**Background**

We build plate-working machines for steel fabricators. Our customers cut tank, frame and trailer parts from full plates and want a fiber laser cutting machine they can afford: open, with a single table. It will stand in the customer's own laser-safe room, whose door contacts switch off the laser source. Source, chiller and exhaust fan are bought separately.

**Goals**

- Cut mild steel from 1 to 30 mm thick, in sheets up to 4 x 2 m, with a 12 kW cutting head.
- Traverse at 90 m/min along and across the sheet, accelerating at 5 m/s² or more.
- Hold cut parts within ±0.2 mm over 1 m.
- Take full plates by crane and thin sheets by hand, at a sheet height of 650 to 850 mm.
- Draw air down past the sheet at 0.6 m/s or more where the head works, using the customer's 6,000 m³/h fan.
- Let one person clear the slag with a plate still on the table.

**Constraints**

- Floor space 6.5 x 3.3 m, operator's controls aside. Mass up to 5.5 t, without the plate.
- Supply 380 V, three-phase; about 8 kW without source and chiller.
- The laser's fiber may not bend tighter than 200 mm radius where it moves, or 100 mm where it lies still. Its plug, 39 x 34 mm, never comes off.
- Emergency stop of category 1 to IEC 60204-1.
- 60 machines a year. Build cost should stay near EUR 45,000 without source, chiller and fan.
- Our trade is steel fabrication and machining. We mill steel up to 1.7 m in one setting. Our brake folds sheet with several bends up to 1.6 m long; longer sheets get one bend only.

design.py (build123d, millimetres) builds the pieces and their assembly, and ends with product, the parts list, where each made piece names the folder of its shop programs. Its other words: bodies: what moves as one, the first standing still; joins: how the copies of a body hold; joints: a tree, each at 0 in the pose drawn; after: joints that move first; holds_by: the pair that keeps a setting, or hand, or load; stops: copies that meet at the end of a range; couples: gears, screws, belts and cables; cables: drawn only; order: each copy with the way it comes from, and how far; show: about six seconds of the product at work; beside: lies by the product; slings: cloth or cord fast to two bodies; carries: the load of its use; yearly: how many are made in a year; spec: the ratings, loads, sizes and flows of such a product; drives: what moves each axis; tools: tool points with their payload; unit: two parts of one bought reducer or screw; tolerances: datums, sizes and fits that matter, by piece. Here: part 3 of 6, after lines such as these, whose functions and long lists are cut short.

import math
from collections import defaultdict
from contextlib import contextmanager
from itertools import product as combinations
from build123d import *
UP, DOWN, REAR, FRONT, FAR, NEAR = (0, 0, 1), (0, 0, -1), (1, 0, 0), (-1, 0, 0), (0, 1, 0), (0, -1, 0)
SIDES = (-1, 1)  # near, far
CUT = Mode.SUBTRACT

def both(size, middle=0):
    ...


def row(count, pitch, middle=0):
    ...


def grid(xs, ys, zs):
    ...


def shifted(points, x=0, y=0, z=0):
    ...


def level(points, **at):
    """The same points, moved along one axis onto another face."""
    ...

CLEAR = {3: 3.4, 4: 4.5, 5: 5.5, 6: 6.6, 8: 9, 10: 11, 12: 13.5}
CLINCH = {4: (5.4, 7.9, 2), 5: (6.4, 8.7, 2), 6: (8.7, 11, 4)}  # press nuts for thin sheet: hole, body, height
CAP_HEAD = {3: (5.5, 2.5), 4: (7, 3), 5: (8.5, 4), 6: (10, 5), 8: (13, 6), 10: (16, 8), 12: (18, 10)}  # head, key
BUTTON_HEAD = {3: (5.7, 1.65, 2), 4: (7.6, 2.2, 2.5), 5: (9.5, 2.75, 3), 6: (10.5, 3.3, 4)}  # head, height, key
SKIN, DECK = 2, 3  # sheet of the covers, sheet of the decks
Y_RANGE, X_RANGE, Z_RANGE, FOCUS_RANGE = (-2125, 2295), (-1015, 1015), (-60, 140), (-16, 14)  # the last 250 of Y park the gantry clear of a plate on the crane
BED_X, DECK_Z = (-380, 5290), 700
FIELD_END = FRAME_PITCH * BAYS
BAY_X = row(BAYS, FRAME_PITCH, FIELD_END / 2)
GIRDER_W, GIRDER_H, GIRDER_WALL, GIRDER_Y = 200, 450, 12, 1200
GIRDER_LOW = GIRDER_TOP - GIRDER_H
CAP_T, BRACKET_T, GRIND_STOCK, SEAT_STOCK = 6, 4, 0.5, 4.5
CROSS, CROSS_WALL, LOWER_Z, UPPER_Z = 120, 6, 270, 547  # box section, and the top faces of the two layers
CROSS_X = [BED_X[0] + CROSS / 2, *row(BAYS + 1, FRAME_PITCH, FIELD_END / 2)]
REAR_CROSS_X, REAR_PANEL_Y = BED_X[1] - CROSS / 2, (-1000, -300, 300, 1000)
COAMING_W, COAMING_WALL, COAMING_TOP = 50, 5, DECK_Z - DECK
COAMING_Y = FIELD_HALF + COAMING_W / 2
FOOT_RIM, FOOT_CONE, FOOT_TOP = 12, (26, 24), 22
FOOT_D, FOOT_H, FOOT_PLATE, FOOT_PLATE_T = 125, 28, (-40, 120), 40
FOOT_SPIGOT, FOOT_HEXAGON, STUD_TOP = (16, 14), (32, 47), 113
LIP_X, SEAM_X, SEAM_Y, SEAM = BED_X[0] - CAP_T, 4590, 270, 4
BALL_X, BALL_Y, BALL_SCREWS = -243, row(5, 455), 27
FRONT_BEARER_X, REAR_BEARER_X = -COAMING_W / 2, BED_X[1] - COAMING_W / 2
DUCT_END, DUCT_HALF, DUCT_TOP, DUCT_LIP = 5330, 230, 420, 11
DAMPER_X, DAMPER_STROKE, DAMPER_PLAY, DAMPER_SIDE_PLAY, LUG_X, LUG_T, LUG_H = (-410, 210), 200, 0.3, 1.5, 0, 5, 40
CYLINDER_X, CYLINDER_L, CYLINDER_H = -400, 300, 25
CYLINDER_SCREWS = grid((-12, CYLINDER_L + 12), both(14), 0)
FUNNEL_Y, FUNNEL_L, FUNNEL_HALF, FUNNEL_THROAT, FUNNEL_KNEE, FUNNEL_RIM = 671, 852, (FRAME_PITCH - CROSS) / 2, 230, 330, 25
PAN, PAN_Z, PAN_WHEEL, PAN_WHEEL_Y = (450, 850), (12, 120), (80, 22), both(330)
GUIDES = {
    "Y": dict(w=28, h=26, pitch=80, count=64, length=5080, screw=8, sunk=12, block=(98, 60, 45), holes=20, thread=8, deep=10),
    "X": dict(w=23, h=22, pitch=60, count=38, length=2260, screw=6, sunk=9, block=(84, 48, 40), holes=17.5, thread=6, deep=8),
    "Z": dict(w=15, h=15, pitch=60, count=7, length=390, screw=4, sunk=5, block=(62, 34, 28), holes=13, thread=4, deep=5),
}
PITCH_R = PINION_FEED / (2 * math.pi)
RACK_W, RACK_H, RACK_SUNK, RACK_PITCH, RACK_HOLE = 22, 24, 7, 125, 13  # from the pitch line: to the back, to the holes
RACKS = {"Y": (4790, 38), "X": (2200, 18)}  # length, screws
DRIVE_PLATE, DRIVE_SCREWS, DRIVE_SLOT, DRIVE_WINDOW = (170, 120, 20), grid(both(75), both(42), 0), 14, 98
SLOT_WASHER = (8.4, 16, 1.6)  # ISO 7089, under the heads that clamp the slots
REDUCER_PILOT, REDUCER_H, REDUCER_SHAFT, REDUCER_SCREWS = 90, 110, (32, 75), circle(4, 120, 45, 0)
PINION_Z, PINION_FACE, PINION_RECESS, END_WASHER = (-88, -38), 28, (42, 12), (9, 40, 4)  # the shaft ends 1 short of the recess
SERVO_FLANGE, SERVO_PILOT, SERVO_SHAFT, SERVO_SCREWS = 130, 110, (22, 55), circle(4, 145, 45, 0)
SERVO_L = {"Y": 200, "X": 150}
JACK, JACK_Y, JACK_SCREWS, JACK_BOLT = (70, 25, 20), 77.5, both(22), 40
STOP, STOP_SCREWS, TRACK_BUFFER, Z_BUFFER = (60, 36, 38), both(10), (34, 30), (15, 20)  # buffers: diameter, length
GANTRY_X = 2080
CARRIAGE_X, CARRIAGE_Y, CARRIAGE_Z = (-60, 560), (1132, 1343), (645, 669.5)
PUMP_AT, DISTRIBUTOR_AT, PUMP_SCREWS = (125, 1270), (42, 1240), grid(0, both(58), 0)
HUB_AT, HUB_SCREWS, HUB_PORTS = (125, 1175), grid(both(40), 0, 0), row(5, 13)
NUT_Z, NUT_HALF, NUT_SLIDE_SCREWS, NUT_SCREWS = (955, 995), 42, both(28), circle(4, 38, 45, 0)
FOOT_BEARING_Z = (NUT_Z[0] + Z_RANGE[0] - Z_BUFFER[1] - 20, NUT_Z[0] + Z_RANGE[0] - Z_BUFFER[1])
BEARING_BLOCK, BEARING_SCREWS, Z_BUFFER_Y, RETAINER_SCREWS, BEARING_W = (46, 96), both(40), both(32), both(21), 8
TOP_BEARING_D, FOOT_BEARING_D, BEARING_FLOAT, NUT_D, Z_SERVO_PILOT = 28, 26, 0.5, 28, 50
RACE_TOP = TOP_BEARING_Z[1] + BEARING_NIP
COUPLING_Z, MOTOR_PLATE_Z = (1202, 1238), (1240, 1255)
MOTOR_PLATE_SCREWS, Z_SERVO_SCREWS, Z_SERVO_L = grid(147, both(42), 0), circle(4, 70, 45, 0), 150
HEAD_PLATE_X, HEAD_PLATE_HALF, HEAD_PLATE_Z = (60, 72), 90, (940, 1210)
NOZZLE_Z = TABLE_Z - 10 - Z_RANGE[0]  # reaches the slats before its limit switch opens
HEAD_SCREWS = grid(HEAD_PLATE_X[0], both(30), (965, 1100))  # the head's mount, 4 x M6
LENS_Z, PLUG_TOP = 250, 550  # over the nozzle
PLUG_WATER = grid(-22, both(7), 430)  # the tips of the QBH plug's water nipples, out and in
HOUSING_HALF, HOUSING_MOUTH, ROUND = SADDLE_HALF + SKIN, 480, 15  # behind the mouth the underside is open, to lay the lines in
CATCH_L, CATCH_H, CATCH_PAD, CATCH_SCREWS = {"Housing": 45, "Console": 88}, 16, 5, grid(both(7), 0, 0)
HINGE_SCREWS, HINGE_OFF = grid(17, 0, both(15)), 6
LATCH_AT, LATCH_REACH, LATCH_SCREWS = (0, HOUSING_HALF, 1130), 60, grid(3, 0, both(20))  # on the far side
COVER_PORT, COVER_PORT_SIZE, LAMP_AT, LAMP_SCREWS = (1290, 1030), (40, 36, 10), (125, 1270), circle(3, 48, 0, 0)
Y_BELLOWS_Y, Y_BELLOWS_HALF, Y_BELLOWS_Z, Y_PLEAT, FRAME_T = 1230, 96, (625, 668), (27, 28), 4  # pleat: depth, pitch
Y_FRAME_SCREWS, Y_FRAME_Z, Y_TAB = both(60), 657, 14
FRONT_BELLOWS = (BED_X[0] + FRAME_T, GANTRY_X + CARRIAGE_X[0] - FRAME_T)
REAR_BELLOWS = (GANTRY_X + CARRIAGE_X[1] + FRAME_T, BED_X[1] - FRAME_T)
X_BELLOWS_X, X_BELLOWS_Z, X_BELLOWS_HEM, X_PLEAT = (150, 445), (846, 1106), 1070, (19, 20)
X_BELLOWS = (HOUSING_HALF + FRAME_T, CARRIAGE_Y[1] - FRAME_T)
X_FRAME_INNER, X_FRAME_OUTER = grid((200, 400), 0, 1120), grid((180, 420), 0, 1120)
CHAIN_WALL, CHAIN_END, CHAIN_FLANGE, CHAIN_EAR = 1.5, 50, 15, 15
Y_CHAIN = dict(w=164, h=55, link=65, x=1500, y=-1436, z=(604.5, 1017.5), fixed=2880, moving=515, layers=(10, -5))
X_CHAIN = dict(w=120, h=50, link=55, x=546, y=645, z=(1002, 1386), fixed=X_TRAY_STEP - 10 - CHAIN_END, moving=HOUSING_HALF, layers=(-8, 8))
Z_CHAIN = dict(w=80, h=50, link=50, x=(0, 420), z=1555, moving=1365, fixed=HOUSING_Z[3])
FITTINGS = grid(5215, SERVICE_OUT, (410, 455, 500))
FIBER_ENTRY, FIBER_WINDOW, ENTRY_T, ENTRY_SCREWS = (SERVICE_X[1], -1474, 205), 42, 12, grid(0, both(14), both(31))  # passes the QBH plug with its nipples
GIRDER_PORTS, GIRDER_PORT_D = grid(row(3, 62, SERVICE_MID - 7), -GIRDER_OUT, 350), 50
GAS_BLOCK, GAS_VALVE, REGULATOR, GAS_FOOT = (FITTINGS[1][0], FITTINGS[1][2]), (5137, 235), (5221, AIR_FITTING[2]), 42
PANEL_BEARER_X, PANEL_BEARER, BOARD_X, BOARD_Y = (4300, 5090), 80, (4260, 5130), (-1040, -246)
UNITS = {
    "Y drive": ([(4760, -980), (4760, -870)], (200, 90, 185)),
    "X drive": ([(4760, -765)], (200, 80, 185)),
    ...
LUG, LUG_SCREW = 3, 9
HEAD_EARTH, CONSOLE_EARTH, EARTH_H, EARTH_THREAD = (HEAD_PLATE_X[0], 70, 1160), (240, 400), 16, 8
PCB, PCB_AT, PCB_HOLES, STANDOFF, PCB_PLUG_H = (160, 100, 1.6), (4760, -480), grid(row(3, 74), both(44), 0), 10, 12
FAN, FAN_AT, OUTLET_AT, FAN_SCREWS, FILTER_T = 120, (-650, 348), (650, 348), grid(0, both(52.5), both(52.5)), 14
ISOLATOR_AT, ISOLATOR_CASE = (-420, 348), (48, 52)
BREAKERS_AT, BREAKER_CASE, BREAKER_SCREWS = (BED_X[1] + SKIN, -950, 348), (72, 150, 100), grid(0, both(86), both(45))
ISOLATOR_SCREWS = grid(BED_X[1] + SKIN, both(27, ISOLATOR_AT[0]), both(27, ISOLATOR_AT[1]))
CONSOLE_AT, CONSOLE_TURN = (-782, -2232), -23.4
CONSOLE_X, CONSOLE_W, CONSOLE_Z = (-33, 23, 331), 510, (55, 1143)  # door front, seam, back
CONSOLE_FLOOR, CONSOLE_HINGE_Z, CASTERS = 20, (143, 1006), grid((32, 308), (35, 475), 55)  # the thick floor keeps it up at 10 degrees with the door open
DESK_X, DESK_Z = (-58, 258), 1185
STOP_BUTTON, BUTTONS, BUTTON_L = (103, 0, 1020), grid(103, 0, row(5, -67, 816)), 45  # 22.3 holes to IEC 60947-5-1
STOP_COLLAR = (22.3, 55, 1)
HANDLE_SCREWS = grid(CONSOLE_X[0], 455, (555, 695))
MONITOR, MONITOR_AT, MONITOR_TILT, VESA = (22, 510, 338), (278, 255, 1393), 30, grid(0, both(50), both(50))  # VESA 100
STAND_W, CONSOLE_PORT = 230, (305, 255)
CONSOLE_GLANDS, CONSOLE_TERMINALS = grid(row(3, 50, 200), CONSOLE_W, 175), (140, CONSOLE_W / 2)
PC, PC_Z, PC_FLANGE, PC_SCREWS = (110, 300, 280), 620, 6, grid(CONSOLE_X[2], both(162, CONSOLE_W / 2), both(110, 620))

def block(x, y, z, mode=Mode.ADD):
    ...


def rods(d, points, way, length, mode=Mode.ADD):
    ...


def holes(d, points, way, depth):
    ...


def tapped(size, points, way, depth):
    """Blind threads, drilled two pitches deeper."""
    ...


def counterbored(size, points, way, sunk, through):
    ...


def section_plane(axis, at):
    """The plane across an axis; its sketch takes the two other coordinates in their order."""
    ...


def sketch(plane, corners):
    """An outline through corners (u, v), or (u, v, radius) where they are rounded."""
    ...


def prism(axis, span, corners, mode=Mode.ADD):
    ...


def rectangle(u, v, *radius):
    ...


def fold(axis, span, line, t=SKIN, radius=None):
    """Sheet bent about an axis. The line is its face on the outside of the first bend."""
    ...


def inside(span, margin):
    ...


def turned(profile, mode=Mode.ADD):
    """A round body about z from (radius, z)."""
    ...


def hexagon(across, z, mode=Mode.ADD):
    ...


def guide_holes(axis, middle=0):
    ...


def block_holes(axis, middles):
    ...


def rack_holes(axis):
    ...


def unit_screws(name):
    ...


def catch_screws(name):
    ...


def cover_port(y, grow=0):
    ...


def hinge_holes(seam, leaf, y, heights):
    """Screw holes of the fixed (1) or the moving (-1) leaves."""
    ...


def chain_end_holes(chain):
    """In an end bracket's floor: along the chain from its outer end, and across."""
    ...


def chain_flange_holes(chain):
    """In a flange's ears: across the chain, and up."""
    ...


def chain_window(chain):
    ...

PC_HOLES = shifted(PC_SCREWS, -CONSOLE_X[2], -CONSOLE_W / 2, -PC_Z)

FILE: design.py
# ---------------------------------------------------------------- console
def make_console_body():
    _, seam, back = CONSOLE_X
    with BuildPart() as p:
        fold("z", CONSOLE_Z, [(seam, 0), (back, 0), (back, CONSOLE_W), (seam, CONSOLE_W)])
        holes(22.3, [STOP_BUTTON, *BUTTONS], FAR, SKIN)
        holes(CLINCH[4][0], hinge_holes(seam, 1, 0, CONSOLE_HINGE_Z), FAR, SKIN)
        holes(CLEAR[4], PC_SCREWS, FRONT, SKIN)
        holes(20.5, CONSOLE_GLANDS, NEAR, SKIN)
        for z in row(8, 16, 930) + row(8, 16, 300):  # vents
            prism("x", both(5, back), rectangle(both(90, CONSOLE_W / 2), both(3.5, z), 3), CUT)
    return p.part


def console_plate(z):
    (_, seam, back), (near, far) = CONSOLE_X, inside((0, CONSOLE_W), SKIN)
    prism("z", z, [(seam, near), (back - SKIN, near, SKIN), (back - SKIN, far, SKIN), (seam, far)])


def make_console_floor():
    low, top = CONSOLE_Z[0], CONSOLE_Z[0] + CONSOLE_FLOOR
    with BuildPart() as p:
        console_plate((low, top))
        block((CASTERS[0][0] - 18, CONSOLE_X[1]), inside((0, CONSOLE_W), 15), (low, top))  # a lip behind the door for the front casters
        tapped(8, CASTERS, UP, 12)
        tapped(6, [(*CONSOLE_EARTH, top)], DOWN, EARTH_THREAD + 2)
        tapped(4, shifted(unit_screws("Terminal row"), *CONSOLE_TERMINALS, top), DOWN, 8)
    return p.part


def make_console_roof():
    with BuildPart() as p:
        console_plate((CONSOLE_Z[1] - SKIN, CONSOLE_Z[1]))
        holes(20.5, [(*CONSOLE_PORT, CONSOLE_Z[1])], DOWN, SKIN)
    return p.part


def make_console_door():
    front, edge = CONSOLE_X[0], CONSOLE_X[1] - 2
    with BuildPart() as p:
        fold("z", inside(CONSOLE_Z, 2), [(edge, 0), (front, 0), (front, CONSOLE_W), (edge, CONSOLE_W)], radius=ROUND)
        holes(CLINCH[4][0], hinge_holes(CONSOLE_X[1], -1, 0, CONSOLE_HINGE_Z), FAR, SKIN)
        holes(CLEAR[5], HANDLE_SCREWS, REAR, SKIN)
    return p.part


def make_desk():
    x, y, low = DESK_X, (0, CONSOLE_W), CONSOLE_Z[1]
    with BuildPart() as p:
        fold("y", inside(y, 2 * SKIN + 1), [(x[0], low), (x[0], DESK_Z), (x[1], DESK_Z), (x[1], low)])
        fold("x", inside(x, 2 * SKIN + 1), [(y[0], low), (y[0], DESK_Z), (y[1], DESK_Z), (y[1], low)])
    return p.part


def make_monitor_stand():
    """A slanted VESA 100 plate between two cheeks; the monitor's back lies at x = 0."""
    half, tilt = STAND_W / 2, math.radians(MONITOR_TILT)
    feet = [(x - MONITOR_AT[0], CONSOLE_Z[1] - MONITOR_AT[2]) for x in (DESK_X[1] + 8, CONSOLE_X[2] + 20)]
    feet = [(x * math.cos(tilt) - z * math.sin(tilt), x * math.sin(tilt) + z * math.cos(tilt)) for x, z in feet]
    with BuildPart() as p:
        fold("z", both(80), [(25, -half), (0, -half), (0, half), (25, half)], BRACKET_T)
        for side in SIDES:
            prism("y", (side * half, side * (half - BRACKET_T)), [(25, -80), *feet, (45, 80), (25, 80)])
        holes(CLEAR[4], VESA, REAR, BRACKET_T)
        holes(30, [(0, 0, 0)], REAR, BRACKET_T)
    return p.part


# ---------------------------------------------------------------- bought: fasteners
def make_cap_screw(size, length):
    head, key = CAP_HEAD[size]
    with BuildPart() as p:
        rods(size, [(0, 0, 0)], DOWN, length)
        rods(head, [(0, 0, 0)], UP, size)
        hexagon(key, (0.45 * size, size), CUT)
    return p.part


def make_button_screw(size, length):
    head, height, key = BUTTON_HEAD[size]
    with BuildPart() as p:
        turned([(0, -length), (size / 2, -length), (size / 2, 0), (head / 2, 0), (head / 2, 0.15 * height), (0.45 * head, 0.4 * height), (0.22 * head, height), (0, height)])
        hexagon(key, (0.4 * height, height), CUT)
    return p.part


def nut(size, across, height):
    with BuildPart() as p:
        hexagon(across, (0, height))
        holes(size, [(0, 0, 0)], UP, height)
    return p.part


def pin(d, z):
    with BuildPart() as p:
        rods(d, [(0, 0, min(z))], UP, abs(z[1] - z[0]))
        chamfer(p.edges().filter_by(GeomType.CIRCLE), min(d / 10, 1))
    return p.part


def ring(bore, outside, height):
    with BuildPart() as p:
        turned(rectangle((bore / 2, outside / 2), (0, height)))
    return p.part


def make_jack_bolt():
    with BuildPart() as p:
        rods(8, [(0, 0, 0)], DOWN, JACK_BOLT)
        hexagon(13, (0, 5.3))
    return p.part


def clinch_nut(size):
    hole, body, height = CLINCH[size]
    with BuildPart() as p:
        turned([(size / 2, -0.9), (hole / 2, -0.9), (hole / 2, 0), (body / 2, 0), (body / 2, height), (size / 2, height)])
    return p.part


def make_bearing_nut():
    """Its nose bears on the inner ring only."""
    with BuildPart() as p:
        rods(16.5, [(0, 0, 0)], UP, 1)
        hexagon(18, (1, 9))
        holes(12, [(0, 0, 0)], UP, 9)
    return p.part


def make_standoff():
    with BuildPart() as p:
        hexagon(5.5, (0, STANDOFF))
        rods(3, [(0, 0, 0)], DOWN, 5)
        holes(3, [(0, 0, STANDOFF)], DOWN, 7)
    return p.part


def buffer(body, size, stud):
    with BuildPart() as p:
        rods(body[0], [(0, 0, 0)], UP, body[1])
        rods(size, [(0, 0, 0)], DOWN, stud)
    return p.part


def make_foot_pad():
    with BuildPart() as p:
        turned([(0, 0), (FOOT_D / 2, 0), (FOOT_D / 2, FOOT_RIM), FOOT_CONE, (FOOT_TOP, FOOT_H), (0, FOOT_H)])
        holes(FOOT_SPIGOT[0] + 0.1, [(0, 0, FOOT_SPIGOT[1])], UP, FOOT_H)
    return p.part


def make_foot_stud():
    """It swivels in its pad, and a 36 spanner turns it under load. Its ball end is drawn as a spigot."""
    with BuildPart() as p:
        rods(FOOT_SPIGOT[0], [(0, 0, FOOT_SPIGOT[1])], UP, FOOT_H)
        hexagon(36, FOOT_HEXAGON)
        rods(24, [(0, 0, FOOT_HEXAGON[1])], UP, STUD_TOP - FOOT_HEXAGON[1])
    return p.part


def make_pan_wheel():
    """It turns on a bearing of its own, and is drawn in one with its stud."""
    radius, width = PAN_WHEEL[0] / 2, PAN_WHEEL[1]
    with BuildPart() as p:
        turned([(0, -15), (5, -15), (5, 0), (10, 0), (10, 3), (radius, 3, 3), (radius, 3 + width, 3), (0, 3 + width)])
    return p.part


# ---------------------------------------------------------------- bought: guides and drives
def rail_section(guide, play=0):
    half, top, groove = guide["w"] / 2 + play, guide["h"] + play, guide["w"] * 0.12
    flank = [(half, 0), (half, 0.25 * top), (half - groove, 0.4 * top), (half - groove, 0.6 * top), (half, 0.75 * top), (half, top)]
    return flank + [(-y, z) for y, z in flank[::-1]]


def make_rail(axis):
    guide = GUIDES[axis]
    with BuildPart() as p:
        prism("x", both(guide["length"] / 2), rail_section(guide))
        counterbored(guide["screw"], grid(guide_holes(axis), 0, guide["h"]), DOWN, guide["sunk"], guide["h"])
    return p.part


def make_block(axis):
    guide = GUIDES[axis]
    length, width, top = guide["block"]
    with BuildPart() as p:
        block(both(0.36 * length), both(width / 2), (0.14 * top, top))
        block(both(length / 2), both(width / 2 - 1), (0.14 * top, top - 1.5))  # end caps with wipers
        prism("x", both(length / 2), rail_section(guide, 0.04), CUT)
        holes(guide["thread"], grid(block_holes(axis, [0]), block_holes(axis, [0]), top), DOWN, guide["deep"])
    return p.part


def make_rack(axis):
    """Drawn to its pitch line, which lies at y = 0; the teeth face +y, and are left off."""
    with BuildPart() as p:
        block(both(RACKS[axis][0] / 2), (-RACK_W, 0), (0, RACK_H))
        counterbored(6, grid(rack_holes(axis), -RACK_HOLE, RACK_H), DOWN, RACK_SUNK, RACK_H)
    return p.part


def shaft_key():
    return (0, REDUCER_SHAFT[0] / 2 + 3), both(5)  # DIN 6885 key 10 x 8


def make_pinion():
    """Drawn to its pitch circle. It is keyed, and an end screw draws it against the shoulder of the reducer's shaft."""
    (low, top), bore, tip, floor = PINION_Z, REDUCER_SHAFT[0] / 2, PITCH_R - 0.1, PINION_Z[0] + PINION_RECESS[1]
    with BuildPart() as p:
        turned([(bore, low), (tip, low), (tip, low + PINION_FACE), (28, low + PINION_FACE), (28, top), (bore, top)])
        holes(PINION_RECESS[0], [(0, 0, floor)], DOWN, PINION_RECESS[1])
        block(*shaft_key(), PINION_Z, CUT)
    return p.part


def make_reducer():
    """z = 0 is its output flange."""
    with BuildPart() as p:
        rods(REDUCER_PILOT, [(0, 0, 0)], DOWN, 30)
        prism("z", (0, 14), rectangle(both(51), both(51), 8))
        rods(100, [(0, 0, 0)], UP, 80)
        prism("z", (78, REDUCER_H), rectangle(both(SERVO_FLANGE / 2), both(SERVO_FLANGE / 2), 10))
        turned([(0, -30), (22.55, -30), (22.55, 19.9), (35, 19.9), (35, REDUCER_H - 6), (SERVO_PILOT / 2, REDUCER_H - 6), (SERVO_PILOT / 2, REDUCER_H), (0, REDUCER_H)], CUT)
        holes(8, REDUCER_SCREWS, UP, 14)
        holes(8, level(SERVO_SCREWS, z=REDUCER_H), DOWN, 20)
    return p.part


def make_reducer_output():
    d, length = REDUCER_SHAFT
    with BuildPart() as p:
        turned([(0, -length), (d / 2, -length), (d / 2, PINION_Z[1]), (22.5, PINION_Z[1]), (22.5, 20), (34, 20), (34, 44.9), (9.1, 44.9), (9.1, 24.9), (0, 24.9)])
        block(*shaft_key(), (2 - length, PINION_Z[1] - 3))
        holes(8, [(0, 0, -length)], UP, 20)
    return p.part


def make_reducer_input():
    """The sun gear, drawn to its pitch circle, with its clamp hub."""
    d, length = SERVO_SHAFT
    with BuildPart() as p:
        turned([(0, 25), (9, 25), (9, 45), (34.95, 45), (34.95, 53), (22, 53), (22, 98), (d / 2, 98), (d / 2, REDUCER_H - length - 1), (0, REDUCER_H - length - 1)])
    return p.part


def servo(flange, pilot, shaft, screws, size, length, plugs):
    """A servo's case on its flange at z = 0, with the power and the encoder plug toward +y."""
    half, plate = flange / 2, flange / 11
    corner, body = 0.42 * flange / 2, half - 1
    with BuildPart() as p:
        rods(pilot, [(0, 0, 0)], DOWN, 3)
        prism("z", (0, round(plate)), rectangle(both(half), both(half), flange / 13))
        prism("z", (0, 0.8 * length), [(body, -corner), (body, corner), (corner, body), (-corner, body), (-body, corner), (-body, -corner), (-corner, -body), (corner, -body)])
        rods(0.72 * flange, [(0, 0, 0)], UP, length)  # encoder cap
        for z, d in plugs:
            rods(d, [(0, 0, z)], FAR, half + 15)
        turned([(0, -3), (shaft / 2 + 0.05, -3), (shaft / 2 + 0.05, 14.9), (0.25 * flange + 0.5, 14.9), (0.25 * flange + 0.5, 0.6 * length + 0.1), (0, 0.6 * length + 0.1)], CUT)
        holes(CLEAR[size], screws, UP, plate + 1)
    return p.part


def rotor(flange, shaft, length):
    with BuildPart() as p:
        turned([(0, -shaft[1]), (shaft[0] / 2, -shaft[1]), (shaft[0] / 2, 15), (0.25 * flange, 15), (0.25 * flange, 0.6 * length), (0, 0.6 * length)])
    return p.part


def servo_plugs(length, d):
    return (0.68 * length, d), (0.9 * length, 0.75 * d)


def make_servo(axis):
    return servo(SERVO_FLANGE, SERVO_PILOT, SERVO_SHAFT[0], SERVO_SCREWS, 8, SERVO_L[axis], servo_plugs(SERVO_L[axis], 28))


def make_rotor(axis):
    return rotor(SERVO_FLANGE, SERVO_SHAFT, SERVO_L[axis])


def make_z_servo():
    return servo(60, Z_SERVO_PILOT, 14, Z_SERVO_SCREWS, 5, Z_SERVO_L, servo_plugs(Z_SERVO_L, 16))


def make_z_rotor():
    return rotor(60, (14, 30), Z_SERVO_L)


def make_ball_screw():
    low, shoulder, top = FOOT_BEARING_Z[0] + BEARING_FLOAT + BEARING_W, RACE_TOP - 2 * BEARING_W, RACE_TOP
    with BuildPart() as p:
        journal = 10.01 / 2  # k5
        turned([(0, low - 10), (journal, low - 10), (journal, low), (6.5, low), (6.5, low + 4), (8, low + 4), (8, shoulder), (6, shoulder), (6, top + 10), (5, top + 10), (5, COUPLING_Z[0] + 14), (0, COUPLING_Z[0] + 14)])
    return p.part


def make_ball_nut():
    with BuildPart() as p:
        turned([(8.04, -10), (24, -10), (24, 0), (14, 0), (14, 43), (8.04, 43)])
        block(both(20), both(30), (-10, 43), Mode.INTERSECT)
        holes(CLEAR[5], NUT_SCREWS, DOWN, 10)
    return p.part


def make_coupling():
    length = COUPLING_Z[1] - COUPLING_Z[0]
    with BuildPart() as p:
        turned([(5, 0), (16, 0), (16, 12), (13, 12), (13, length - 12), (16, length - 12), (16, length), (7, length), (7, length / 2), (5, length / 2)])
    return p.part


def make_sensor(length):
    """Its sensing face lies at z = 0; it switches without being touched."""
    return pin(8, (0, length))


def make_cylinder():
    with BuildPart() as p:
        block((0, CYLINDER_L), both(22), (3, CYLINDER_H + 22))
        block((-22, CYLINDER_L + 22), both(22), (0, LUG))
        rods(10, grid((20, CYLINDER_L - 20), -20, CYLINDER_H), NEAR, 12)
        holes(32, [(40, 0, CYLINDER_H)], REAR, DAMPER_STROKE + 20)
        holes(12.1, [(40, 0, CYLINDER_H)], REAR, CYLINDER_L)
        holes(CLEAR[5], CYLINDER_SCREWS, UP, LUG)
    return p.part


def make_piston():
    shoulder = LUG_X - CYLINDER_X
    with BuildPart() as p:
        rods(31.9, [(40, 0, CYLINDER_H)], REAR, 20)
        rods(12, [(40, 0, CYLINDER_H)], REAR, shoulder - 25 - 40)
        rods(10, [(40, 0, CYLINDER_H)], REAR, shoulder + 22 - 40)
    return p.part


# ---------------------------------------------------------------- bought: cutting head; z = 0 is the nozzle's tip
def make_head_body():
    back = HEAD_PLATE_X[0]
    with BuildPart() as p:
        prism("z", (110, 170), rectangle(both(40), both(40), 6))
        prism("z", (170, 350), rectangle((-55, back), both(50), 6))
        turned([(0, 350), (31, 350), (31, 385), (22, 385), (22, 420), (0, 420)])
        block((-44, -40), both(32), (120, 140))  # drawer of the lower window
        block((-58, -55), both(30), (275, 320))  # status lights
        block((-30, 30), (50, 68), (190, 260))  # preamplifier of the height sensor
        rods(18, [(0, -40, 150)], NEAR, 20)  # gas port for a 12 tube
        rods(13, grid(both(18), 50, 325), FAR, 14)  # water ports for 8 tubes
        rods(20, [(38, 34, 350)], UP, 18)  # 19-pin plug
        low, top = LENS_Z + FOCUS_RANGE[0], LENS_Z + 20 + FOCUS_RANGE[1]
        turned([(0, 110), (18, 110), (18, low), (26, low), (26, top), (18, top), (18, 380), (12, 380), (12, 420), (0, 420)], CUT)
        holes(9, [(0, 0, 150)], NEAR, 60)
        holes(6, shifted(HEAD_SCREWS, z=-NOZZLE_Z), FRONT, 14)
    return p.part


def make_focus_lens():
    with BuildPart() as p:
        turned([(0, LENS_Z + 5), (18, LENS_Z + 7), (18, LENS_Z), (25.95, LENS_Z), (25.95, LENS_Z + 20), (18, LENS_Z + 20), (18, LENS_Z + 13), (0, LENS_Z + 15)])
    return p.part


def make_sensing_cone():
    with BuildPart() as p:
        turned([(7, 27), (17, 27), (17, 42), (21, 46), (27, 88), (31, 88), (31, 110), (18, 110)])
    return p.part


def make_ceramic_ring():
    return ring(11, 28, 12)

def make_nozzle():
    with BuildPart() as p:
        turned([(1, 0), (2.5, 0), (14, 11), (14, 15), (5.5, 15)])
    return p.part


def make_fiber_plug():
    """QBH plug. It is laid in on the source's fiber and never comes off it, but is listed with the head that it locks into."""
    with BuildPart() as p:
        turned([(0, 385), (12, 385), (12, 420), (17, 420), (17, 500), (10, 520), (10, PLUG_TOP), (0, PLUG_TOP)])
        rods(8, PLUG_WATER, REAR, 10)  # water nipples
    return p.part


# ---------------------------------------------------------------- bought: bellows and cable carriers
def pleated(axis, length, pitch, section):
    """Fabric folded between a crest (0) and a root (1) section."""
    folds = 2 * round(length / pitch)
    with BuildPart() as p:
        loft([sketch(section_plane(axis, length * k / folds), section(k % 2)).face() for k in range(folds + 1)], ruled=True)
    return p.part


def y_bellows(span):
    def section(root):
        half, low, top, t = Y_BELLOWS_HALF - root * Y_PLEAT[0], Y_BELLOWS_Z[0], Y_BELLOWS_Z[1] - root * Y_PLEAT[0], 1.2
        return [(-half, low), (-half, top), (half, top), (half, low), (half - t, low), (half - t, top - t), (t - half, top - t), (t - half, low)]
    return pleated("x", span[1] - span[0], Y_PLEAT[1], section)


def make_front_bellows():
    return y_bellows(FRONT_BELLOWS)


def make_rear_bellows():
    return y_bellows(REAR_BELLOWS)


def make_beam_bellows():
    def section(root):
        (front, rear), low, top, t = inside(X_BELLOWS_X, root * X_PLEAT[0]), X_BELLOWS_Z[0], X_BELLOWS_Z[1] - root * X_PLEAT[0], 1.2
        return [(front, low), (front, top), (rear, top), (rear, X_BELLOWS_HEM), (rear - t, X_BELLOWS_HEM), (rear - t, top - t), (front + t, top - t), (front + t, low)]
    return pleated("y", X_BELLOWS[1] - X_BELLOWS[0], X_PLEAT[1], section)


def y_frame():
    half, (low, top) = Y_BELLOWS_HALF, Y_BELLOWS_Z
    block((-FRAME_T, 0), both(half), (low, top))
    block((-FRAME_T, 0), both(half - 14), (low, CARRIAGE_Z[0] + 1), CUT)


def make_bed_frame():
    with BuildPart() as p:
        y_frame()
        holes(4, grid(0, Y_FRAME_SCREWS, Y_FRAME_Z), FRONT, FRAME_T)
    return p.part


def make_carriage_frame():
    with BuildPart() as p:
        y_frame()
        block((-FRAME_T, 0), both(75), (Y_BELLOWS_Z[1], CARRIAGE_Z[1]))
        block((-FRAME_T, Y_TAB + 9), both(75), (CARRIAGE_Z[1], CARRIAGE_Z[1] + FRAME_T))
        holes(CLEAR[5], grid(Y_TAB, Y_FRAME_SCREWS, CARRIAGE_Z[1]), UP, FRAME_T)
    return p.part


def make_beam_frame():
    (front, rear), (low, top) = X_BELLOWS_X, X_BELLOWS_Z
    with BuildPart() as p:
        prism("y", (0, FRAME_T), [(front, low), (front, top + 24), (rear, top + 24), (rear, X_BELLOWS_HEM), (rear - 18, X_BELLOWS_HEM), (rear - 18, top - 18), (front + 18, top - 18), (front + 18, low)])
        holes(CLEAR[4], X_FRAME_INNER, FAR, FRAME_T)
        holes(4, X_FRAME_OUTER, FAR, FRAME_T)
    return p.part


def carrier(chain, radius, runs):
    """An enclosed carrier whose lids unclip, so that the lines are laid in with their plugs on.
    Drawn as one bending piece with a seam at each link: simplified.
    It loops about the y axis toward -x; runs are the lengths of its lower and its upper straight."""
    def outline(inset, grooves):
        outer, inner = radius + chain["h"] / 2 - inset, radius - chain["h"] / 2 + inset
        with BuildSketch(Plane.XZ) as side:
            Circle(outer)
            Circle(inner, mode=CUT)
            Rectangle(outer, 2 * outer, align=(Align.MIN, Align.CENTER), mode=CUT)
            for sign, length in zip(SIDES, runs):
                with Locations((0, sign * radius)):
                    Rectangle(length, outer - inner, align=(Align.MIN, Align.CENTER))
            if grooves:
                links = round(math.pi * radius / chain["link"])
                with PolarLocations(outer, links, 90, 180):
                    Rectangle(1, 2, mode=CUT)
                with Locations(*[(x, sign * outer) for sign, length in zip(SIDES, runs) for x in range(chain["link"], int(length) - 10, chain["link"])]):
                    Rectangle(2, 1, mode=CUT)
        return side.sketch
    with BuildPart() as p:
        extrude(outline(0, True), chain["w"] / 2, both=True)
        extrude(outline(CHAIN_WALL, False), chain["w"] / 2 - CHAIN_WALL, both=True, mode=CUT)
    return p.part


def loop_radius(middles):
    return (middles[1] - middles[0]) / 2


def make_y_chain():
    return carrier(Y_CHAIN, loop_radius(Y_CHAIN["z"]), (Y_CHAIN["fixed"] - CHAIN_END - Y_CHAIN["x"], GANTRY_X + Y_CHAIN["moving"] - CHAIN_FLANGE - Y_CHAIN["x"]))


def make_x_chain():
    return carrier(X_CHAIN, loop_radius(X_CHAIN["z"]), (X_CHAIN["y"] - X_CHAIN["fixed"] - CHAIN_END, X_CHAIN["y"] - X_CHAIN["moving"] - CHAIN_FLANGE))


def make_z_chain():
    return carrier(Z_CHAIN, loop_radius(Z_CHAIN["x"]), (Z_CHAIN["z"] - Z_CHAIN["fixed"] - CHAIN_END, Z_CHAIN["z"] - Z_CHAIN["moving"] - CHAIN_END))


def chain_end(chain):
    """A sleeve with a tapped floor; its outer end lies at x = 0 and the chain goes on toward +x."""
    half, high = chain["w"] / 2, chain["h"] / 2
    with BuildPart() as p:
        block((0, CHAIN_END), both(half), both(high))
        block((0, CHAIN_END), both(half - 3), (9 - high, high - 3), CUT)
        holes(5, [(a, b, -high) for a, b in chain_end_holes(chain)], UP, 9)
    return p.part


def chain_flange(chain):
    """An open frame with two ears. The lines leave through it, tied to a clip-in bar between their two layers."""
    across, up = chain_window(chain)
    with BuildPart() as p:
        block((0, CHAIN_FLANGE), both(chain["w"] / 2 + CHAIN_EAR), both(chain["h"] / 2))
        prism("x", (0, CHAIN_FLANGE), rectangle(across, up, 3), CUT)
        block((0, CHAIN_FLANGE), across, both(1, sum(chain["layers"]) / 2))
        holes(CLEAR[5], [(0, *hole) for hole in chain_flange_holes(chain)], REAR, CHAIN_FLANGE)
    return p.part


# ---------------------------------------------------------------- bought: electrics and fittings
def make_unit(name):
    """A panel-mounted case with two lugs, and its plugs or terminals on top."""
    length, width, height = UNITS[name][1]
    with BuildPart() as p:
        block(both(length / 2), both(width / 2), (0, height - 10))
        block(both(length / 2 + 2 * LUG_SCREW), both(min(width / 2, 20)), (0, LUG))
        holes(CLEAR[4], unit_screws(name), UP, LUG)
        if name == "Terminal row":
            for y in row(24, 12):
                block(both(length / 2 - 5), both(5, y), (0, height))
        else:
            for x in both(length / 2 - 14):
                block(both(11, x), both(width / 2 - 4), (0, height))
            block(both(length / 8), both(width / 4), (0, height - 4))
        if "drive" in name:
            for x in row(9, length / 10):
                block(both(5, x), (width / 2 - 14, width / 2), (8, height - 30), CUT)  # heat sink
    return p.part


def make_signal_hub():
    with BuildPart() as p:
        prism("z", (0, 20), rectangle(both(34), both(15), 4))
        block(both(47), both(10), (0, LUG))
        rods(10, grid(HUB_PORTS, 0, 20), UP, 8)
        holes(CLEAR[4], HUB_SCREWS, UP, LUG)
    return p.part


def make_oil_pump():
    with BuildPart() as p:
        prism("z", (0, 105), rectangle(both(42), both(48), 12))
        block(both(38), both(44), (105, 150))
        block(both(15), both(66), (0, LUG))
        holes(CLEAR[5], PUMP_SCREWS, UP, LUG)
    return p.part


def make_oil_distributor():
    with BuildPart() as p:
        block(both(12), both(48), (0, 35))
        block(both(12), both(66), (0, LUG))
        holes(CLEAR[5], PUMP_SCREWS, UP, LUG)
    return p.part


def make_earth_stud():
    """With its ring lug, toothed washer and nut."""
    with BuildPart() as p:
        rods(6, [(0, 0, -EARTH_THREAD)], UP, EARTH_H + EARTH_THREAD)
        hexagon(10, (0, 11))
        rods(14, [(0, 0, 4)], UP, 2)
    return p.part


def gas_unit(body, valves):
    """Stands out toward -y from its foot."""
    with BuildPart() as p:
        block(both(GAS_FOOT + 8), (-LUG, 0), both(12))
        block(both(body[0] / 2), (-body[1], 0), both(body[2] / 2))
        for z in valves:
            block(both(16), (-body[1] - 22, -body[1]), both(16, z))
        holes(CLEAR[5], grid(both(GAS_FOOT), 0, 0), NEAR, LUG)
    return p.part


def make_gas_block():
    return gas_unit((50, 26, 130), [z - GAS_BLOCK[1] for _, _, z in FITTINGS])


def make_gas_valve():
    return gas_unit((66, 48, 110), ())


def make_air_regulator():
    return gas_unit((40, 40, 90), ())


def make_entry_half():
    """The upper half of a split cable entry, whose face lies at x = 0; the two halves grip the fiber's armour."""
    with BuildPart() as p:
        block((0, ENTRY_T), both(28), (0, 40))
        holes(13, [(0, 0, 0)], REAR, ENTRY_T)
        holes(CLEAR[4], ENTRY_SCREWS[1::2], REAR, ENTRY_T)
    return p.part


def make_breaker_box():
    """Its case passes through the panel, whose face lies at x = 0; the breakers are reset from outside, under a clear flap."""
    depth, width, height = BREAKER_CASE
    with BuildPart() as p:
        prism("x", (-depth, 0), rectangle(both(width / 2), both(height / 2), 3))
        prism("x", (0, 4), rectangle(both(width / 2 + 20), both(height / 2 + 12), 6))
        prism("x", (4, 20), rectangle(both(width / 2), both(height / 2 - 8), 6))
        holes(CLEAR[4], BREAKER_SCREWS, REAR, 4)
    return p.part


def make_air_filter():
    """A louvred frame on the panel's face at x = 0. Its mat is left off."""
    with BuildPart() as p:
        prism("x", (0, FILTER_T), rectangle(both(FAN / 2 + 5), both(FAN / 2 + 5), 6))
        block((0, FILTER_T - 3), both(46), both(46), CUT)
        for z in row(9, 10):
            block((0, FILTER_T), both(46), both(3.5, z), CUT)
        holes(CLEAR[4], FAN_SCREWS, REAR, FILTER_T)
    return p.part


def panel_part(profile, thread, length, bore=0):
    """A head on a panel's face at z = 0, with its thread through the panel."""
    with BuildPart() as p:
        turned([(0, -length), (thread / 2, -length), (thread / 2, 0), *profile, (0, profile[-1][1])])
        if bore:
            holes(bore, [(0, 0, -length)], UP, 100)
    return p.part


def make_gland():
    return panel_part([(13, 0), (13, 6), (11, 6), (11, 9), (13, 9), (13, 22), (10, 28)], 20, 14, 14)


def make_fitting(hose):
    return panel_part([(14, 0), (14, 8), (11, 8), (11, 24), (13, 24), (13, 28)], 20, 22, hose)


def make_button():
    return panel_part([(15, 0), (15, 8), (12, 8), (12, 11)], 22, BUTTON_L)


def make_key_switch():
    with BuildPart() as p:
        add(make_button())
        block(both(1.5), both(10), (11, 26))
    return p.part


def make_stop_button():
    return panel_part([(14, 0), (14, 14), (20, 16), (20, 24), (14, 29)], 22, BUTTON_L)


def make_isolator():
    """Its case passes through the panel, whose face lies at z = 0."""
    diameter, depth = ISOLATOR_CASE
    with BuildPart() as p:
        prism("z", (0, 4), rectangle(both(34), both(34), 4))
        rods(diameter, [(0, 0, 10)], DOWN, 10 + SKIN + depth)
        block(both(6), both(22), (10, 32))
        holes(CLEAR[4], [(y - ISOLATOR_AT[0], z - ISOLATOR_AT[1], 0) for _, y, z in ISOLATOR_SCREWS], UP, 4)
    return p.part


def make_button_nut():
    with BuildPart() as p:
        turned(rectangle((11, 14.5), (-6, 0)))
    return p.part


def make_port_grommet():
    """Lines a wall of the girder, whose face lies at z = 0."""
    waist, wall = GIRDER_PORT_D / 2, GIRDER_WALL
    with BuildPart() as p:
        turned([(waist - 1.5, 2), (waist + 2, 2), (waist + 2, 0), (waist, 0), (waist, -wall), (waist + 0.6, -wall), (waist - 0.5, -wall - 4), (waist - 1.5, -wall - 4)])
    return p.part


def make_cover_grommet():
    """Lines a port in a sheet that begins at x = 0."""
    with BuildPart() as p:
        prism("x", (-1.5, SKIN + 1.5), cover_port(0, 0.6))
        prism("x", (0, SKIN), cover_port(0, 2), CUT)
        prism("x", (0, SKIN), cover_port(0))
        prism("x", both(5), cover_port(0, -2), CUT)
    return p.part


def make_fan():
    with BuildPart() as p:
        prism("x", (-25, 0), rectangle(both(FAN / 2), both(FAN / 2), 6))
        holes(114, [(0, 0, 0)], FRONT, 25)
        rods(45, [(0, 0, 0)], FRONT, 25)
        block((-25, -21), both(58), both(3))
        block((-25, -21), both(3), both(58))
        holes(4, FAN_SCREWS, FRONT, 12)
    return p.part


def make_ball_transfer():
    with BuildPart() as p:
        prism("z", (0, 2), [(-48, 0, 8), (0, -27, 20), (48, 0, 8), (0, 27, 20)])
        turned([(0, 0), (20, 0), (20, 12), (17, 18), (12, 23), (0, 23)])
        with Locations((0, 0, 19.3)):
            Sphere(12.7)
        holes(CLEAR[5], grid(both(BALL_SCREWS), 0, 0), UP, 2)
    return p.part


def make_lamp_pole():
    with BuildPart() as p:
        turned([(5, -6), (6.8, -6), (6.8, 0), (31, 0), (31, 3), (13, 3), (13, 16), (9, 16), (9, 225), (22, 232), (22, 305), (25, 305), (25, 330), (8, 330), (8, 478), (0, 478), (0, 232), (5, 225)])
        holes(CLEAR[4], LAMP_SCREWS, UP, 3)
    return p.part


def make_lamp_cap():
    with BuildPart() as p:
        turned([(8, 0), (27, 0), (27, 56, 8), (0, 56), (0, 10), (8, 10)])
    return p.part


def make_fixed_leaf():
    """The hinge's pin lies along z; the leaves lie on a face at y = HINGE_OFF. Two lugs stop the door at 90 degrees."""
    with BuildPart() as p:
        block((6, 26), (3, HINGE_OFF), both(25))
        for side in SIDES:
            rods(10, [(0, 0, side * 9)], (0, 0, side), 20)
            block((0, 6), (3, HINGE_OFF), (side * 9, side * 25))
            block((-HINGE_OFF, 3), (-12, 0), (side * 25.5, side * 29))
        rods(5, [(0, 0, -25)], UP, 50)
        holes(CLEAR[4], HINGE_SCREWS, FAR, HINGE_OFF)
    return p.part


def make_moving_leaf():
    with BuildPart() as p:
        block((-26, -6), (3, HINGE_OFF), both(25))
        block((-6, -2), (3, HINGE_OFF), both(8.9))
        rods(10, [(0, 0, -8.9)], UP, 17.8)
        holes(5.1, [(0, 0, -25)], UP, 50)
        holes(CLEAR[4], [(-x, y, z) for x, y, z in HINGE_SCREWS], FAR, HINGE_OFF)
    return p.part


def make_catch(name):
    with BuildPart() as p:
        block((0, CATCH_L[name]), both(12), (-CATCH_H, 0))
        holes(CLEAR[4], catch_screws(name), DOWN, CATCH_H)
        block((CATCH_L[name] - 28, CATCH_L[name]), both(12), (-CATCH_H, -4), CUT)
    return p.part


def make_latch_base():
    """On a face at y = 0, with the hook's pivot and a lug that stops it upright."""
    with BuildPart() as p:
        prism("y", (0, 2), rectangle((-20, 12), both(28), 4))
        for d, y, length in ((16, 2, 2.95), (8, 2, 7.05), (14, 9.05, 2)):
            rods(d, [(0, y, 0)], FAR, length)
        block((-16, -10), (0, 9), (14, 24))
        holes(CLEAR[4], LATCH_SCREWS, FAR, 2)
    return p.part


def make_latch_hook():
    """It drops over the keeper; its knob lifts it, and then pulls the door open."""
    tip, notch = LATCH_REACH + 14, (LATCH_REACH - 6, LATCH_REACH + 4.2)
    with BuildPart() as p:
        prism("y", (5, 9), [(0, -10), (notch[0], -10), (notch[0], 4), (notch[1], 4), (notch[1], -10), (tip, -10, 4), (tip, 10, 4), (0, 10)])
        rods(20, [(0, 5, 0)], FAR, 4)
        rods(10, [(35, 9, 0)], FAR, 14)
        rods(22, [(35, 23, 0)], FAR, 6)
        holes(8.1, [(0, 5, 0)], FAR, 4)
    return p.part


def make_latch_keeper():
    with BuildPart() as p:
        turned([(0, -6), (2.5, -6), (2.5, 0), (6, 0), (6, 3), (4, 3), (4, 11), (0, 11)])
        hexagon(12, (11, 14))
    return p.part


def make_caster_fork():
    with BuildPart() as p:
        rods(8, [(0, 0, 0)], UP, 10)
        rods(34, [(0, 0, 0)], DOWN, 9)
        for side in SIDES:
            prism("y", (side * 11, side * 13), [(-16, -6), (10, -6), (-4, -42), (-20, -42)])
        rods(6, [(-12, -13, -35)], FAR, 26)
    return p.part


def make_caster_wheel():
    with BuildPart() as p:
        rods(40, [(-12, -10, -35)], FAR, 20)
        holes(6.1, [(-12, -10, -35)], FAR, 20)
    return p.part


def make_handle():
    half = (HANDLE_SCREWS[1][2] - HANDLE_SCREWS[0][2]) / 2
    with BuildPart() as p:
        fold("y", both(7), [(0, -half - 6), (-40, -half - 6), (-40, half + 6), (0, half + 6)], 12, 6)
        holes(5, grid(0, 0, both(half)), FRONT, 12)
    return p.part


def make_monitor():
    depth, width, height = MONITOR
    with BuildPart() as p:
        prism("x", (-depth, 0), rectangle(both(width / 2), both(height / 2), 6))
        block((-depth, 1 - depth), both(width / 2 - 10), (16 - height / 2, height / 2 - 10), CUT)
        holes(4, VESA, FRONT, 10)
    return p.part


def make_keyboard():
    with BuildPart() as p:
        prism("z", (0, 12), [(-74, -150, 6), (70, -150, 6), (82, 0, 600), (70, 150, 6), (-74, 150, 6)])
        with Locations(*grid(row(6, 20, -4), row(14, 20), 13)):
            Box(17, 17, 6)
    return p.part


def make_mouse():
    with BuildPart() as p:
        with BuildSketch():
            Ellipse(62, 31)
        for z, shift, fraction in ((14, 0, 1), (28, -6, 0.8), (36, -12, 0.35)):
            with BuildSketch(Plane.XY.offset(z)):
                with Locations((shift, 0)):
                    Ellipse(62 * fraction, 31 * fraction)
        loft()
    return p.part


def make_computer():
    depth, width, height = PC
    with BuildPart() as p:
        block((-depth, 0), both(width / 2), both(height / 2))
        block((-PC_FLANGE, 0), both(width / 2 + 22), both(height / 2 - 15))
        for y in row(14, 20):
            block((-depth, 12 - depth), both(6, y), both(height / 2), CUT)
        holes(4, PC_HOLES, FRONT, PC_FLANGE)
    return p.part


# ---------------------------------------------------------------- where each copy goes, in the order of assembly
PLACES, BODIES, JOINS, STEPS = defaultdict(list), defaultdict(list), [], [[]]
HOME, GANTRY, CONSOLE = Location(), Pos(GANTRY_X, 0, 0), Pos(*CONSOLE_AT, 0) * Rot(0, 0, CONSOLE_TURN)


def at(point, x=REAR, z=UP):
    return Plane(origin=point, x_dir=x, z_dir=z).location


def along(point, way):
    """A round piece whose z axis points that way."""
    return Plane(origin=point, z_dir=way).location


def facing(side, x, y, z):
    """As drawn on the far side, turned half round on the near side."""
    return at((x, side * y, z), x=(side, 0, 0))


def seen(frame, way):
    return [round(v, 4) for v in (frame * Pos(*way)).position - frame.position]


def spot(frame, point=(0, 0, 0)):
    return [round(v, 2) for v in (frame * Pos(*point)).position]


def copy(piece, places, body="bed"):
    names = []
    for place in places if isinstance(places, list) else [places]:
        PLACES[piece].append(place)
        names.append(f"{piece}-{len(PLACES[piece])}")
    BODIES[body] += names
    return names


def put(names, way, travel, shift=None):
    """On its way out it may first be shifted aside."""
    move = {"path": [list(shift), [travel * v for v in way]]} if shift else {"from": list(way), "travel": travel}
    STEPS[-1].append({"put": list(names), **move})
    return names


def join(names, others, how):
    JOINS.extend([name, other, how] for name in names for other in others)


def fit(piece, places, way=UP, travel=800, body="bed", weld=()):
    names = put(copy(piece, places, body), way, travel)
    join(names, weld, "weld")
    return names


def screws(size, length, seats, way, frame=HOME, body="bed", kind="Cap", lift=5):
    """Screws whose heads bear on the seats and whose shanks point that way."""
    back = [-v for v in way]
    return fit(f"{kind} screw M{size}x{length}", [frame * along(point, back) for point in seats], seen(frame, back), length + lift, body)


def buttons(size, length, seats, way, frame=HOME, body="bed", lift=5):
    return screws(size, length, seats, way, frame, body, "Button", lift)


def clinch(size, sheet, points, way, frame=HOME, body="bed"):
    """Press nuts on the face of a sheet that looks that way."""
    join(fit(f"Clinch nut M{size}", [frame * along(point, way) for point in points], seen(frame, way), 10, body), sheet, "press")


@contextmanager
def group(name, way, travel, shift=None):
    STEPS.append([])
    yield
    steps = STEPS.pop()
    STEPS[-1].append({"group": name, "steps": steps})
    put(["@" + name], way, travel, shift)


def guide(axis, place, blocks, fixed, moving):
    """A rail with its blocks, which are run on after the rail is screwed down."""
    size = GUIDES[axis]
    fit(f"{axis} rail", place, seen(place, UP), 100, fixed)
    screws(size["screw"], {"Y": 25, "X": 25, "Z": 20}[axis], grid(guide_holes(axis), 0, size["h"] - size["sunk"]), DOWN, place, fixed)
    return [fit(f"{axis} block", place * Pos(x, 0, 0), seen(place, REAR), size["length"] / 2 - x + 60, moving)[0] for x in sorted(blocks)]


def rack(axis, place, body):
    name = fit(f"{axis} rack", place, UP, 100, body)[0]
    screws(6, 30, grid(rack_holes(axis), -RACK_HOLE, RACK_H - RACK_SUNK), DOWN, place, body)
    return name


def stop_block(place, body):
    name = fit("Stop block", place, seen(place, UP), 60, body)[0]
    screws(8, 35, grid(STOP_SCREWS, 0, STOP[2] - 14), DOWN, place, body)
    return name


def buffer_on(place, body):
    stop_block(place, body)
    return fit("Track buffer", place * along((-STOP[0] / 2, 0, STOP[2] / 2), FRONT), seen(place, FRONT), 30, body)[0]


def rack_drive(name, axis, place, body, plugs=0):
    """Plate, reducer and pinion are built aside; the servo follows, and the jack bolt sets the mesh."""
    washer = PINION_Z[0] + PINION_RECESS[1] - END_WASHER[2]
    flange, jack, parts = place * Pos(0, 0, DRIVE_PLATE[2]), place * Pos(0, JACK_Y, 0), {}
    with group(name + " jack", UP, 400):
        fit("Jack block", jack, body=body)
        with group(name + " jack bolt", seen(place, FAR), 50):
            fit("Jack bolt", jack * along((0, DRIVE_PLATE[1] / 2 - JACK_Y + JACK_BOLT, JACK[2] / 2), FAR), body=body)
            fit("Jack nut", jack * along((0, JACK[1] / 2, JACK[2] / 2), FAR), seen(place, NEAR), 45, body)
    screws(8, 25, grid(JACK_SCREWS, 0, JACK[2] - 9), DOWN, jack, body)
    with group(name + " reducer", UP, 400):
        fit("Drive plate", place, body=body)
        parts["input"], parts["output"] = copy("Reducer input", flange, name + " rotor")[0], copy("Reducer output", flange, name + " pinion")[0]
        put(copy("Reducer", flange, body) + [parts["input"], parts["output"]], UP, 150)
        screws(8, 20, level(REDUCER_SCREWS, z=10), UP, place, body)
        parts["pinion"] = fit(f"{axis} pinion", flange, DOWN, 80, name + " pinion")[0]
        fit("End washer", flange * Pos(0, 0, washer), DOWN, 30, name + " pinion")
        screws(8, 20, [(0, 0, washer)], UP, flange, name + " pinion")
    fit("Slot washer", [flange * Pos(*point) for point in DRIVE_SCREWS], UP, 10, body)
    screws(8, 35, level(DRIVE_SCREWS, z=SLOT_WASHER[2]), DOWN, flange, body)
    motor = flange * Pos(0, 0, REDUCER_H) * Rot(0, 0, plugs)
    parts["servo"], parts["rotor"] = put(copy(f"{axis} servo", motor, body) + copy(f"{axis} rotor", motor, name + " rotor"), UP, 100)
    join([parts["rotor"]], [parts["input"]], "clamp")
    screws(8, 30, level(SERVO_SCREWS, z=12), DOWN, motor, body)
    return dict(parts, motor=motor, axis=spot(flange))


def door(name, frame, seam, face, heights, body, way, latch_nuts=()):
    """A door with two hinges on the near face of its housing."""
    pivots = [frame * Pos(seam - 1, face - HINGE_OFF, z) for z in heights]
    with group(name, way, 400):
        leaf = fit(name, frame, body=name.lower())[0]
        clinch(4, [leaf], hinge_holes(seam, -1, face + SKIN, heights), FAR, frame, name.lower())
        if latch_nuts:
            clinch(4, [leaf], latch_nuts, NEAR, frame, name.lower())
    hinges = [put(copy("Fixed leaf", pivot, body) + copy("Moving leaf", pivot, name.lower()), seen(frame, NEAR), 60) for pivot in pivots]
    for sign, owner in ((1, body), (-1, name.lower())):
        buttons(4, 8, hinge_holes(seam, sign, face - 3, heights), FAR, frame, owner)
    return dict(leaf=leaf, stop=[hinges[0][0], leaf], axis=spot(pivots[0]))


def catch(name, frame, point, body, roof):
    fit("Catch pad", frame * Pos(*point) * Pos(CATCH_L[name] - 15, 0, 0), DOWN, 100, body, weld=roof)
    magnet = fit(name + " catch", frame * Pos(*point), seen(frame, FRONT), 150, body)[0]
    buttons(4, 8, shifted(catch_screws(name), point[0], point[1], point[2] - 4), UP, frame, body, lift=20)
    return magnet


def panel_switch(piece, frame, point, way):
    place = frame * along(point, way)
    if piece == "Stop button":
        fit("Stop collar", place, seen(place, UP), 20)
    fit(piece, place * Pos(0, 0, STOP_COLLAR[2] * (piece == "Stop button")), seen(place, UP), 60)
    fit("Button nut", place * Pos(0, 0, -SKIN), seen(place, DOWN), 50)


def sensors(piece, points, way, face, body):
    """Limit switches or oil nozzles."""
    fit(piece, [GANTRY * along(point, way) for point in points], way, 80, body)
    fit("Sensor nut", [GANTRY * along(point, way) for point in level(points, **face)], way, 15, body)


def distributor(place, length, body):
    fit("Oil distributor", place, seen(place, UP), 100, body)
    buttons(5, length, level(PUMP_SCREWS, z=LUG), DOWN, place, body)


def grommet(sheet, x, y):
    join(fit("Cover grommet", GANTRY * Pos(x, y, 0), FRONT, 20, "gantry"), sheet, "snap")


def gland(piece, frame, point, way):
    place = frame * along(point, way)
    fit(piece, place, seen(place, UP), 60)
    fit("Lock nut M20", place * Pos(0, 0, -SKIN - 10), seen(place, DOWN), 30)


GIRDERS = fit("Near girder", Pos(0, -GIRDER_Y, GIRDER_LOW))
LOWER = fit("Cross member", [Pos(x, 0, LOWER_Z) for x in CROSS_X]) + fit("Rear cross member", Pos(REAR_CROSS_X, 0, LOWER_Z))
PANEL_BEARERS = fit("Panel bearer", [Pos(x, 0, LOWER_Z) for x in PANEL_BEARER_X])
GIRDERS += fit("Far girder", Pos(0, GIRDER_Y, GIRDER_LOW), FAR, 300)
DUCT_FLOOR = fit("Duct floor", Pos(0, 0, LOWER_Z), weld=LOWER[2:])
fit("Bay floor", Pos(0, 0, LOWER_Z - CROSS), DOWN, 100, weld=LOWER[-2:])
for bay, x in enumerate(BAY_X):
    with group(f"duct {bay + 1}", UP, 800):
        length = fit("Bay duct", Pos(x, 0, 0), weld=DUCT_FLOOR)
        clinch(5, length, shifted(CYLINDER_SCREWS, x + CYLINDER_X, z=DUCT_TOP - DECK), DOWN)
fit("Rear duct", HOME, weld=DUCT_FLOOR)
fit("Duct cap", Pos(0, 0, LOWER_Z + DECK), FRONT, 60, weld=["Bay duct-1"])
UPPER = fit("Cross member", [Pos(x, 0, UPPER_Z) for x in CROSS_X]) + fit("Rear cross member", Pos(REAR_CROSS_X, 0, UPPER_Z))
join(LOWER + UPPER + PANEL_BEARERS, GIRDERS, "weld")
fit("Bulkhead", Pos(FIELD_END + CROSS / 2, 0, 0), weld=[UPPER[-2], LOWER[-2]])
for k, (x, y, _) in enumerate(grid(BAY_X, both(FUNNEL_Y), 0)):
    with group(f"funnel {k + 1}", UP, 800):
        trough = fit("Funnel", Pos(x, y, 0), weld=UPPER[k // 2 + 1:k // 2 + 3])
        for side in SIDES:
            fit("Funnel end", Pos(x, y + side * (FUNNEL_L + DECK) / 2, 0), (0, side, 0), 50, weld=trough)
COAMINGS = [fit(f"{name} coaming", Pos(0, side * COAMING_Y, COAMING_TOP), weld=UPPER[::2])[0] for name, side in zip(("Near", "Far"), SIDES)]
BEARERS = fit("Tapped bearer", [Pos(x, 0, COAMING_TOP) for x in (FRONT_BEARER_X, REAR_BEARER_X)], weld=COAMINGS)[-1:]
BEARERS += fit("Deck bearer", [Pos(x, 0, COAMING_TOP) for x in (BED_X[0] + COAMING_W / 2, FIELD_END + COAMING_W / 2, SEAM_X)], weld=COAMINGS)[-1:]
fit("Ball bearer", Pos(BALL_X, 0, COAMING_TOP), weld=COAMINGS)
fit("Seam bearer", Pos(0, SEAM_Y, COAMING_TOP), weld=BEARERS)
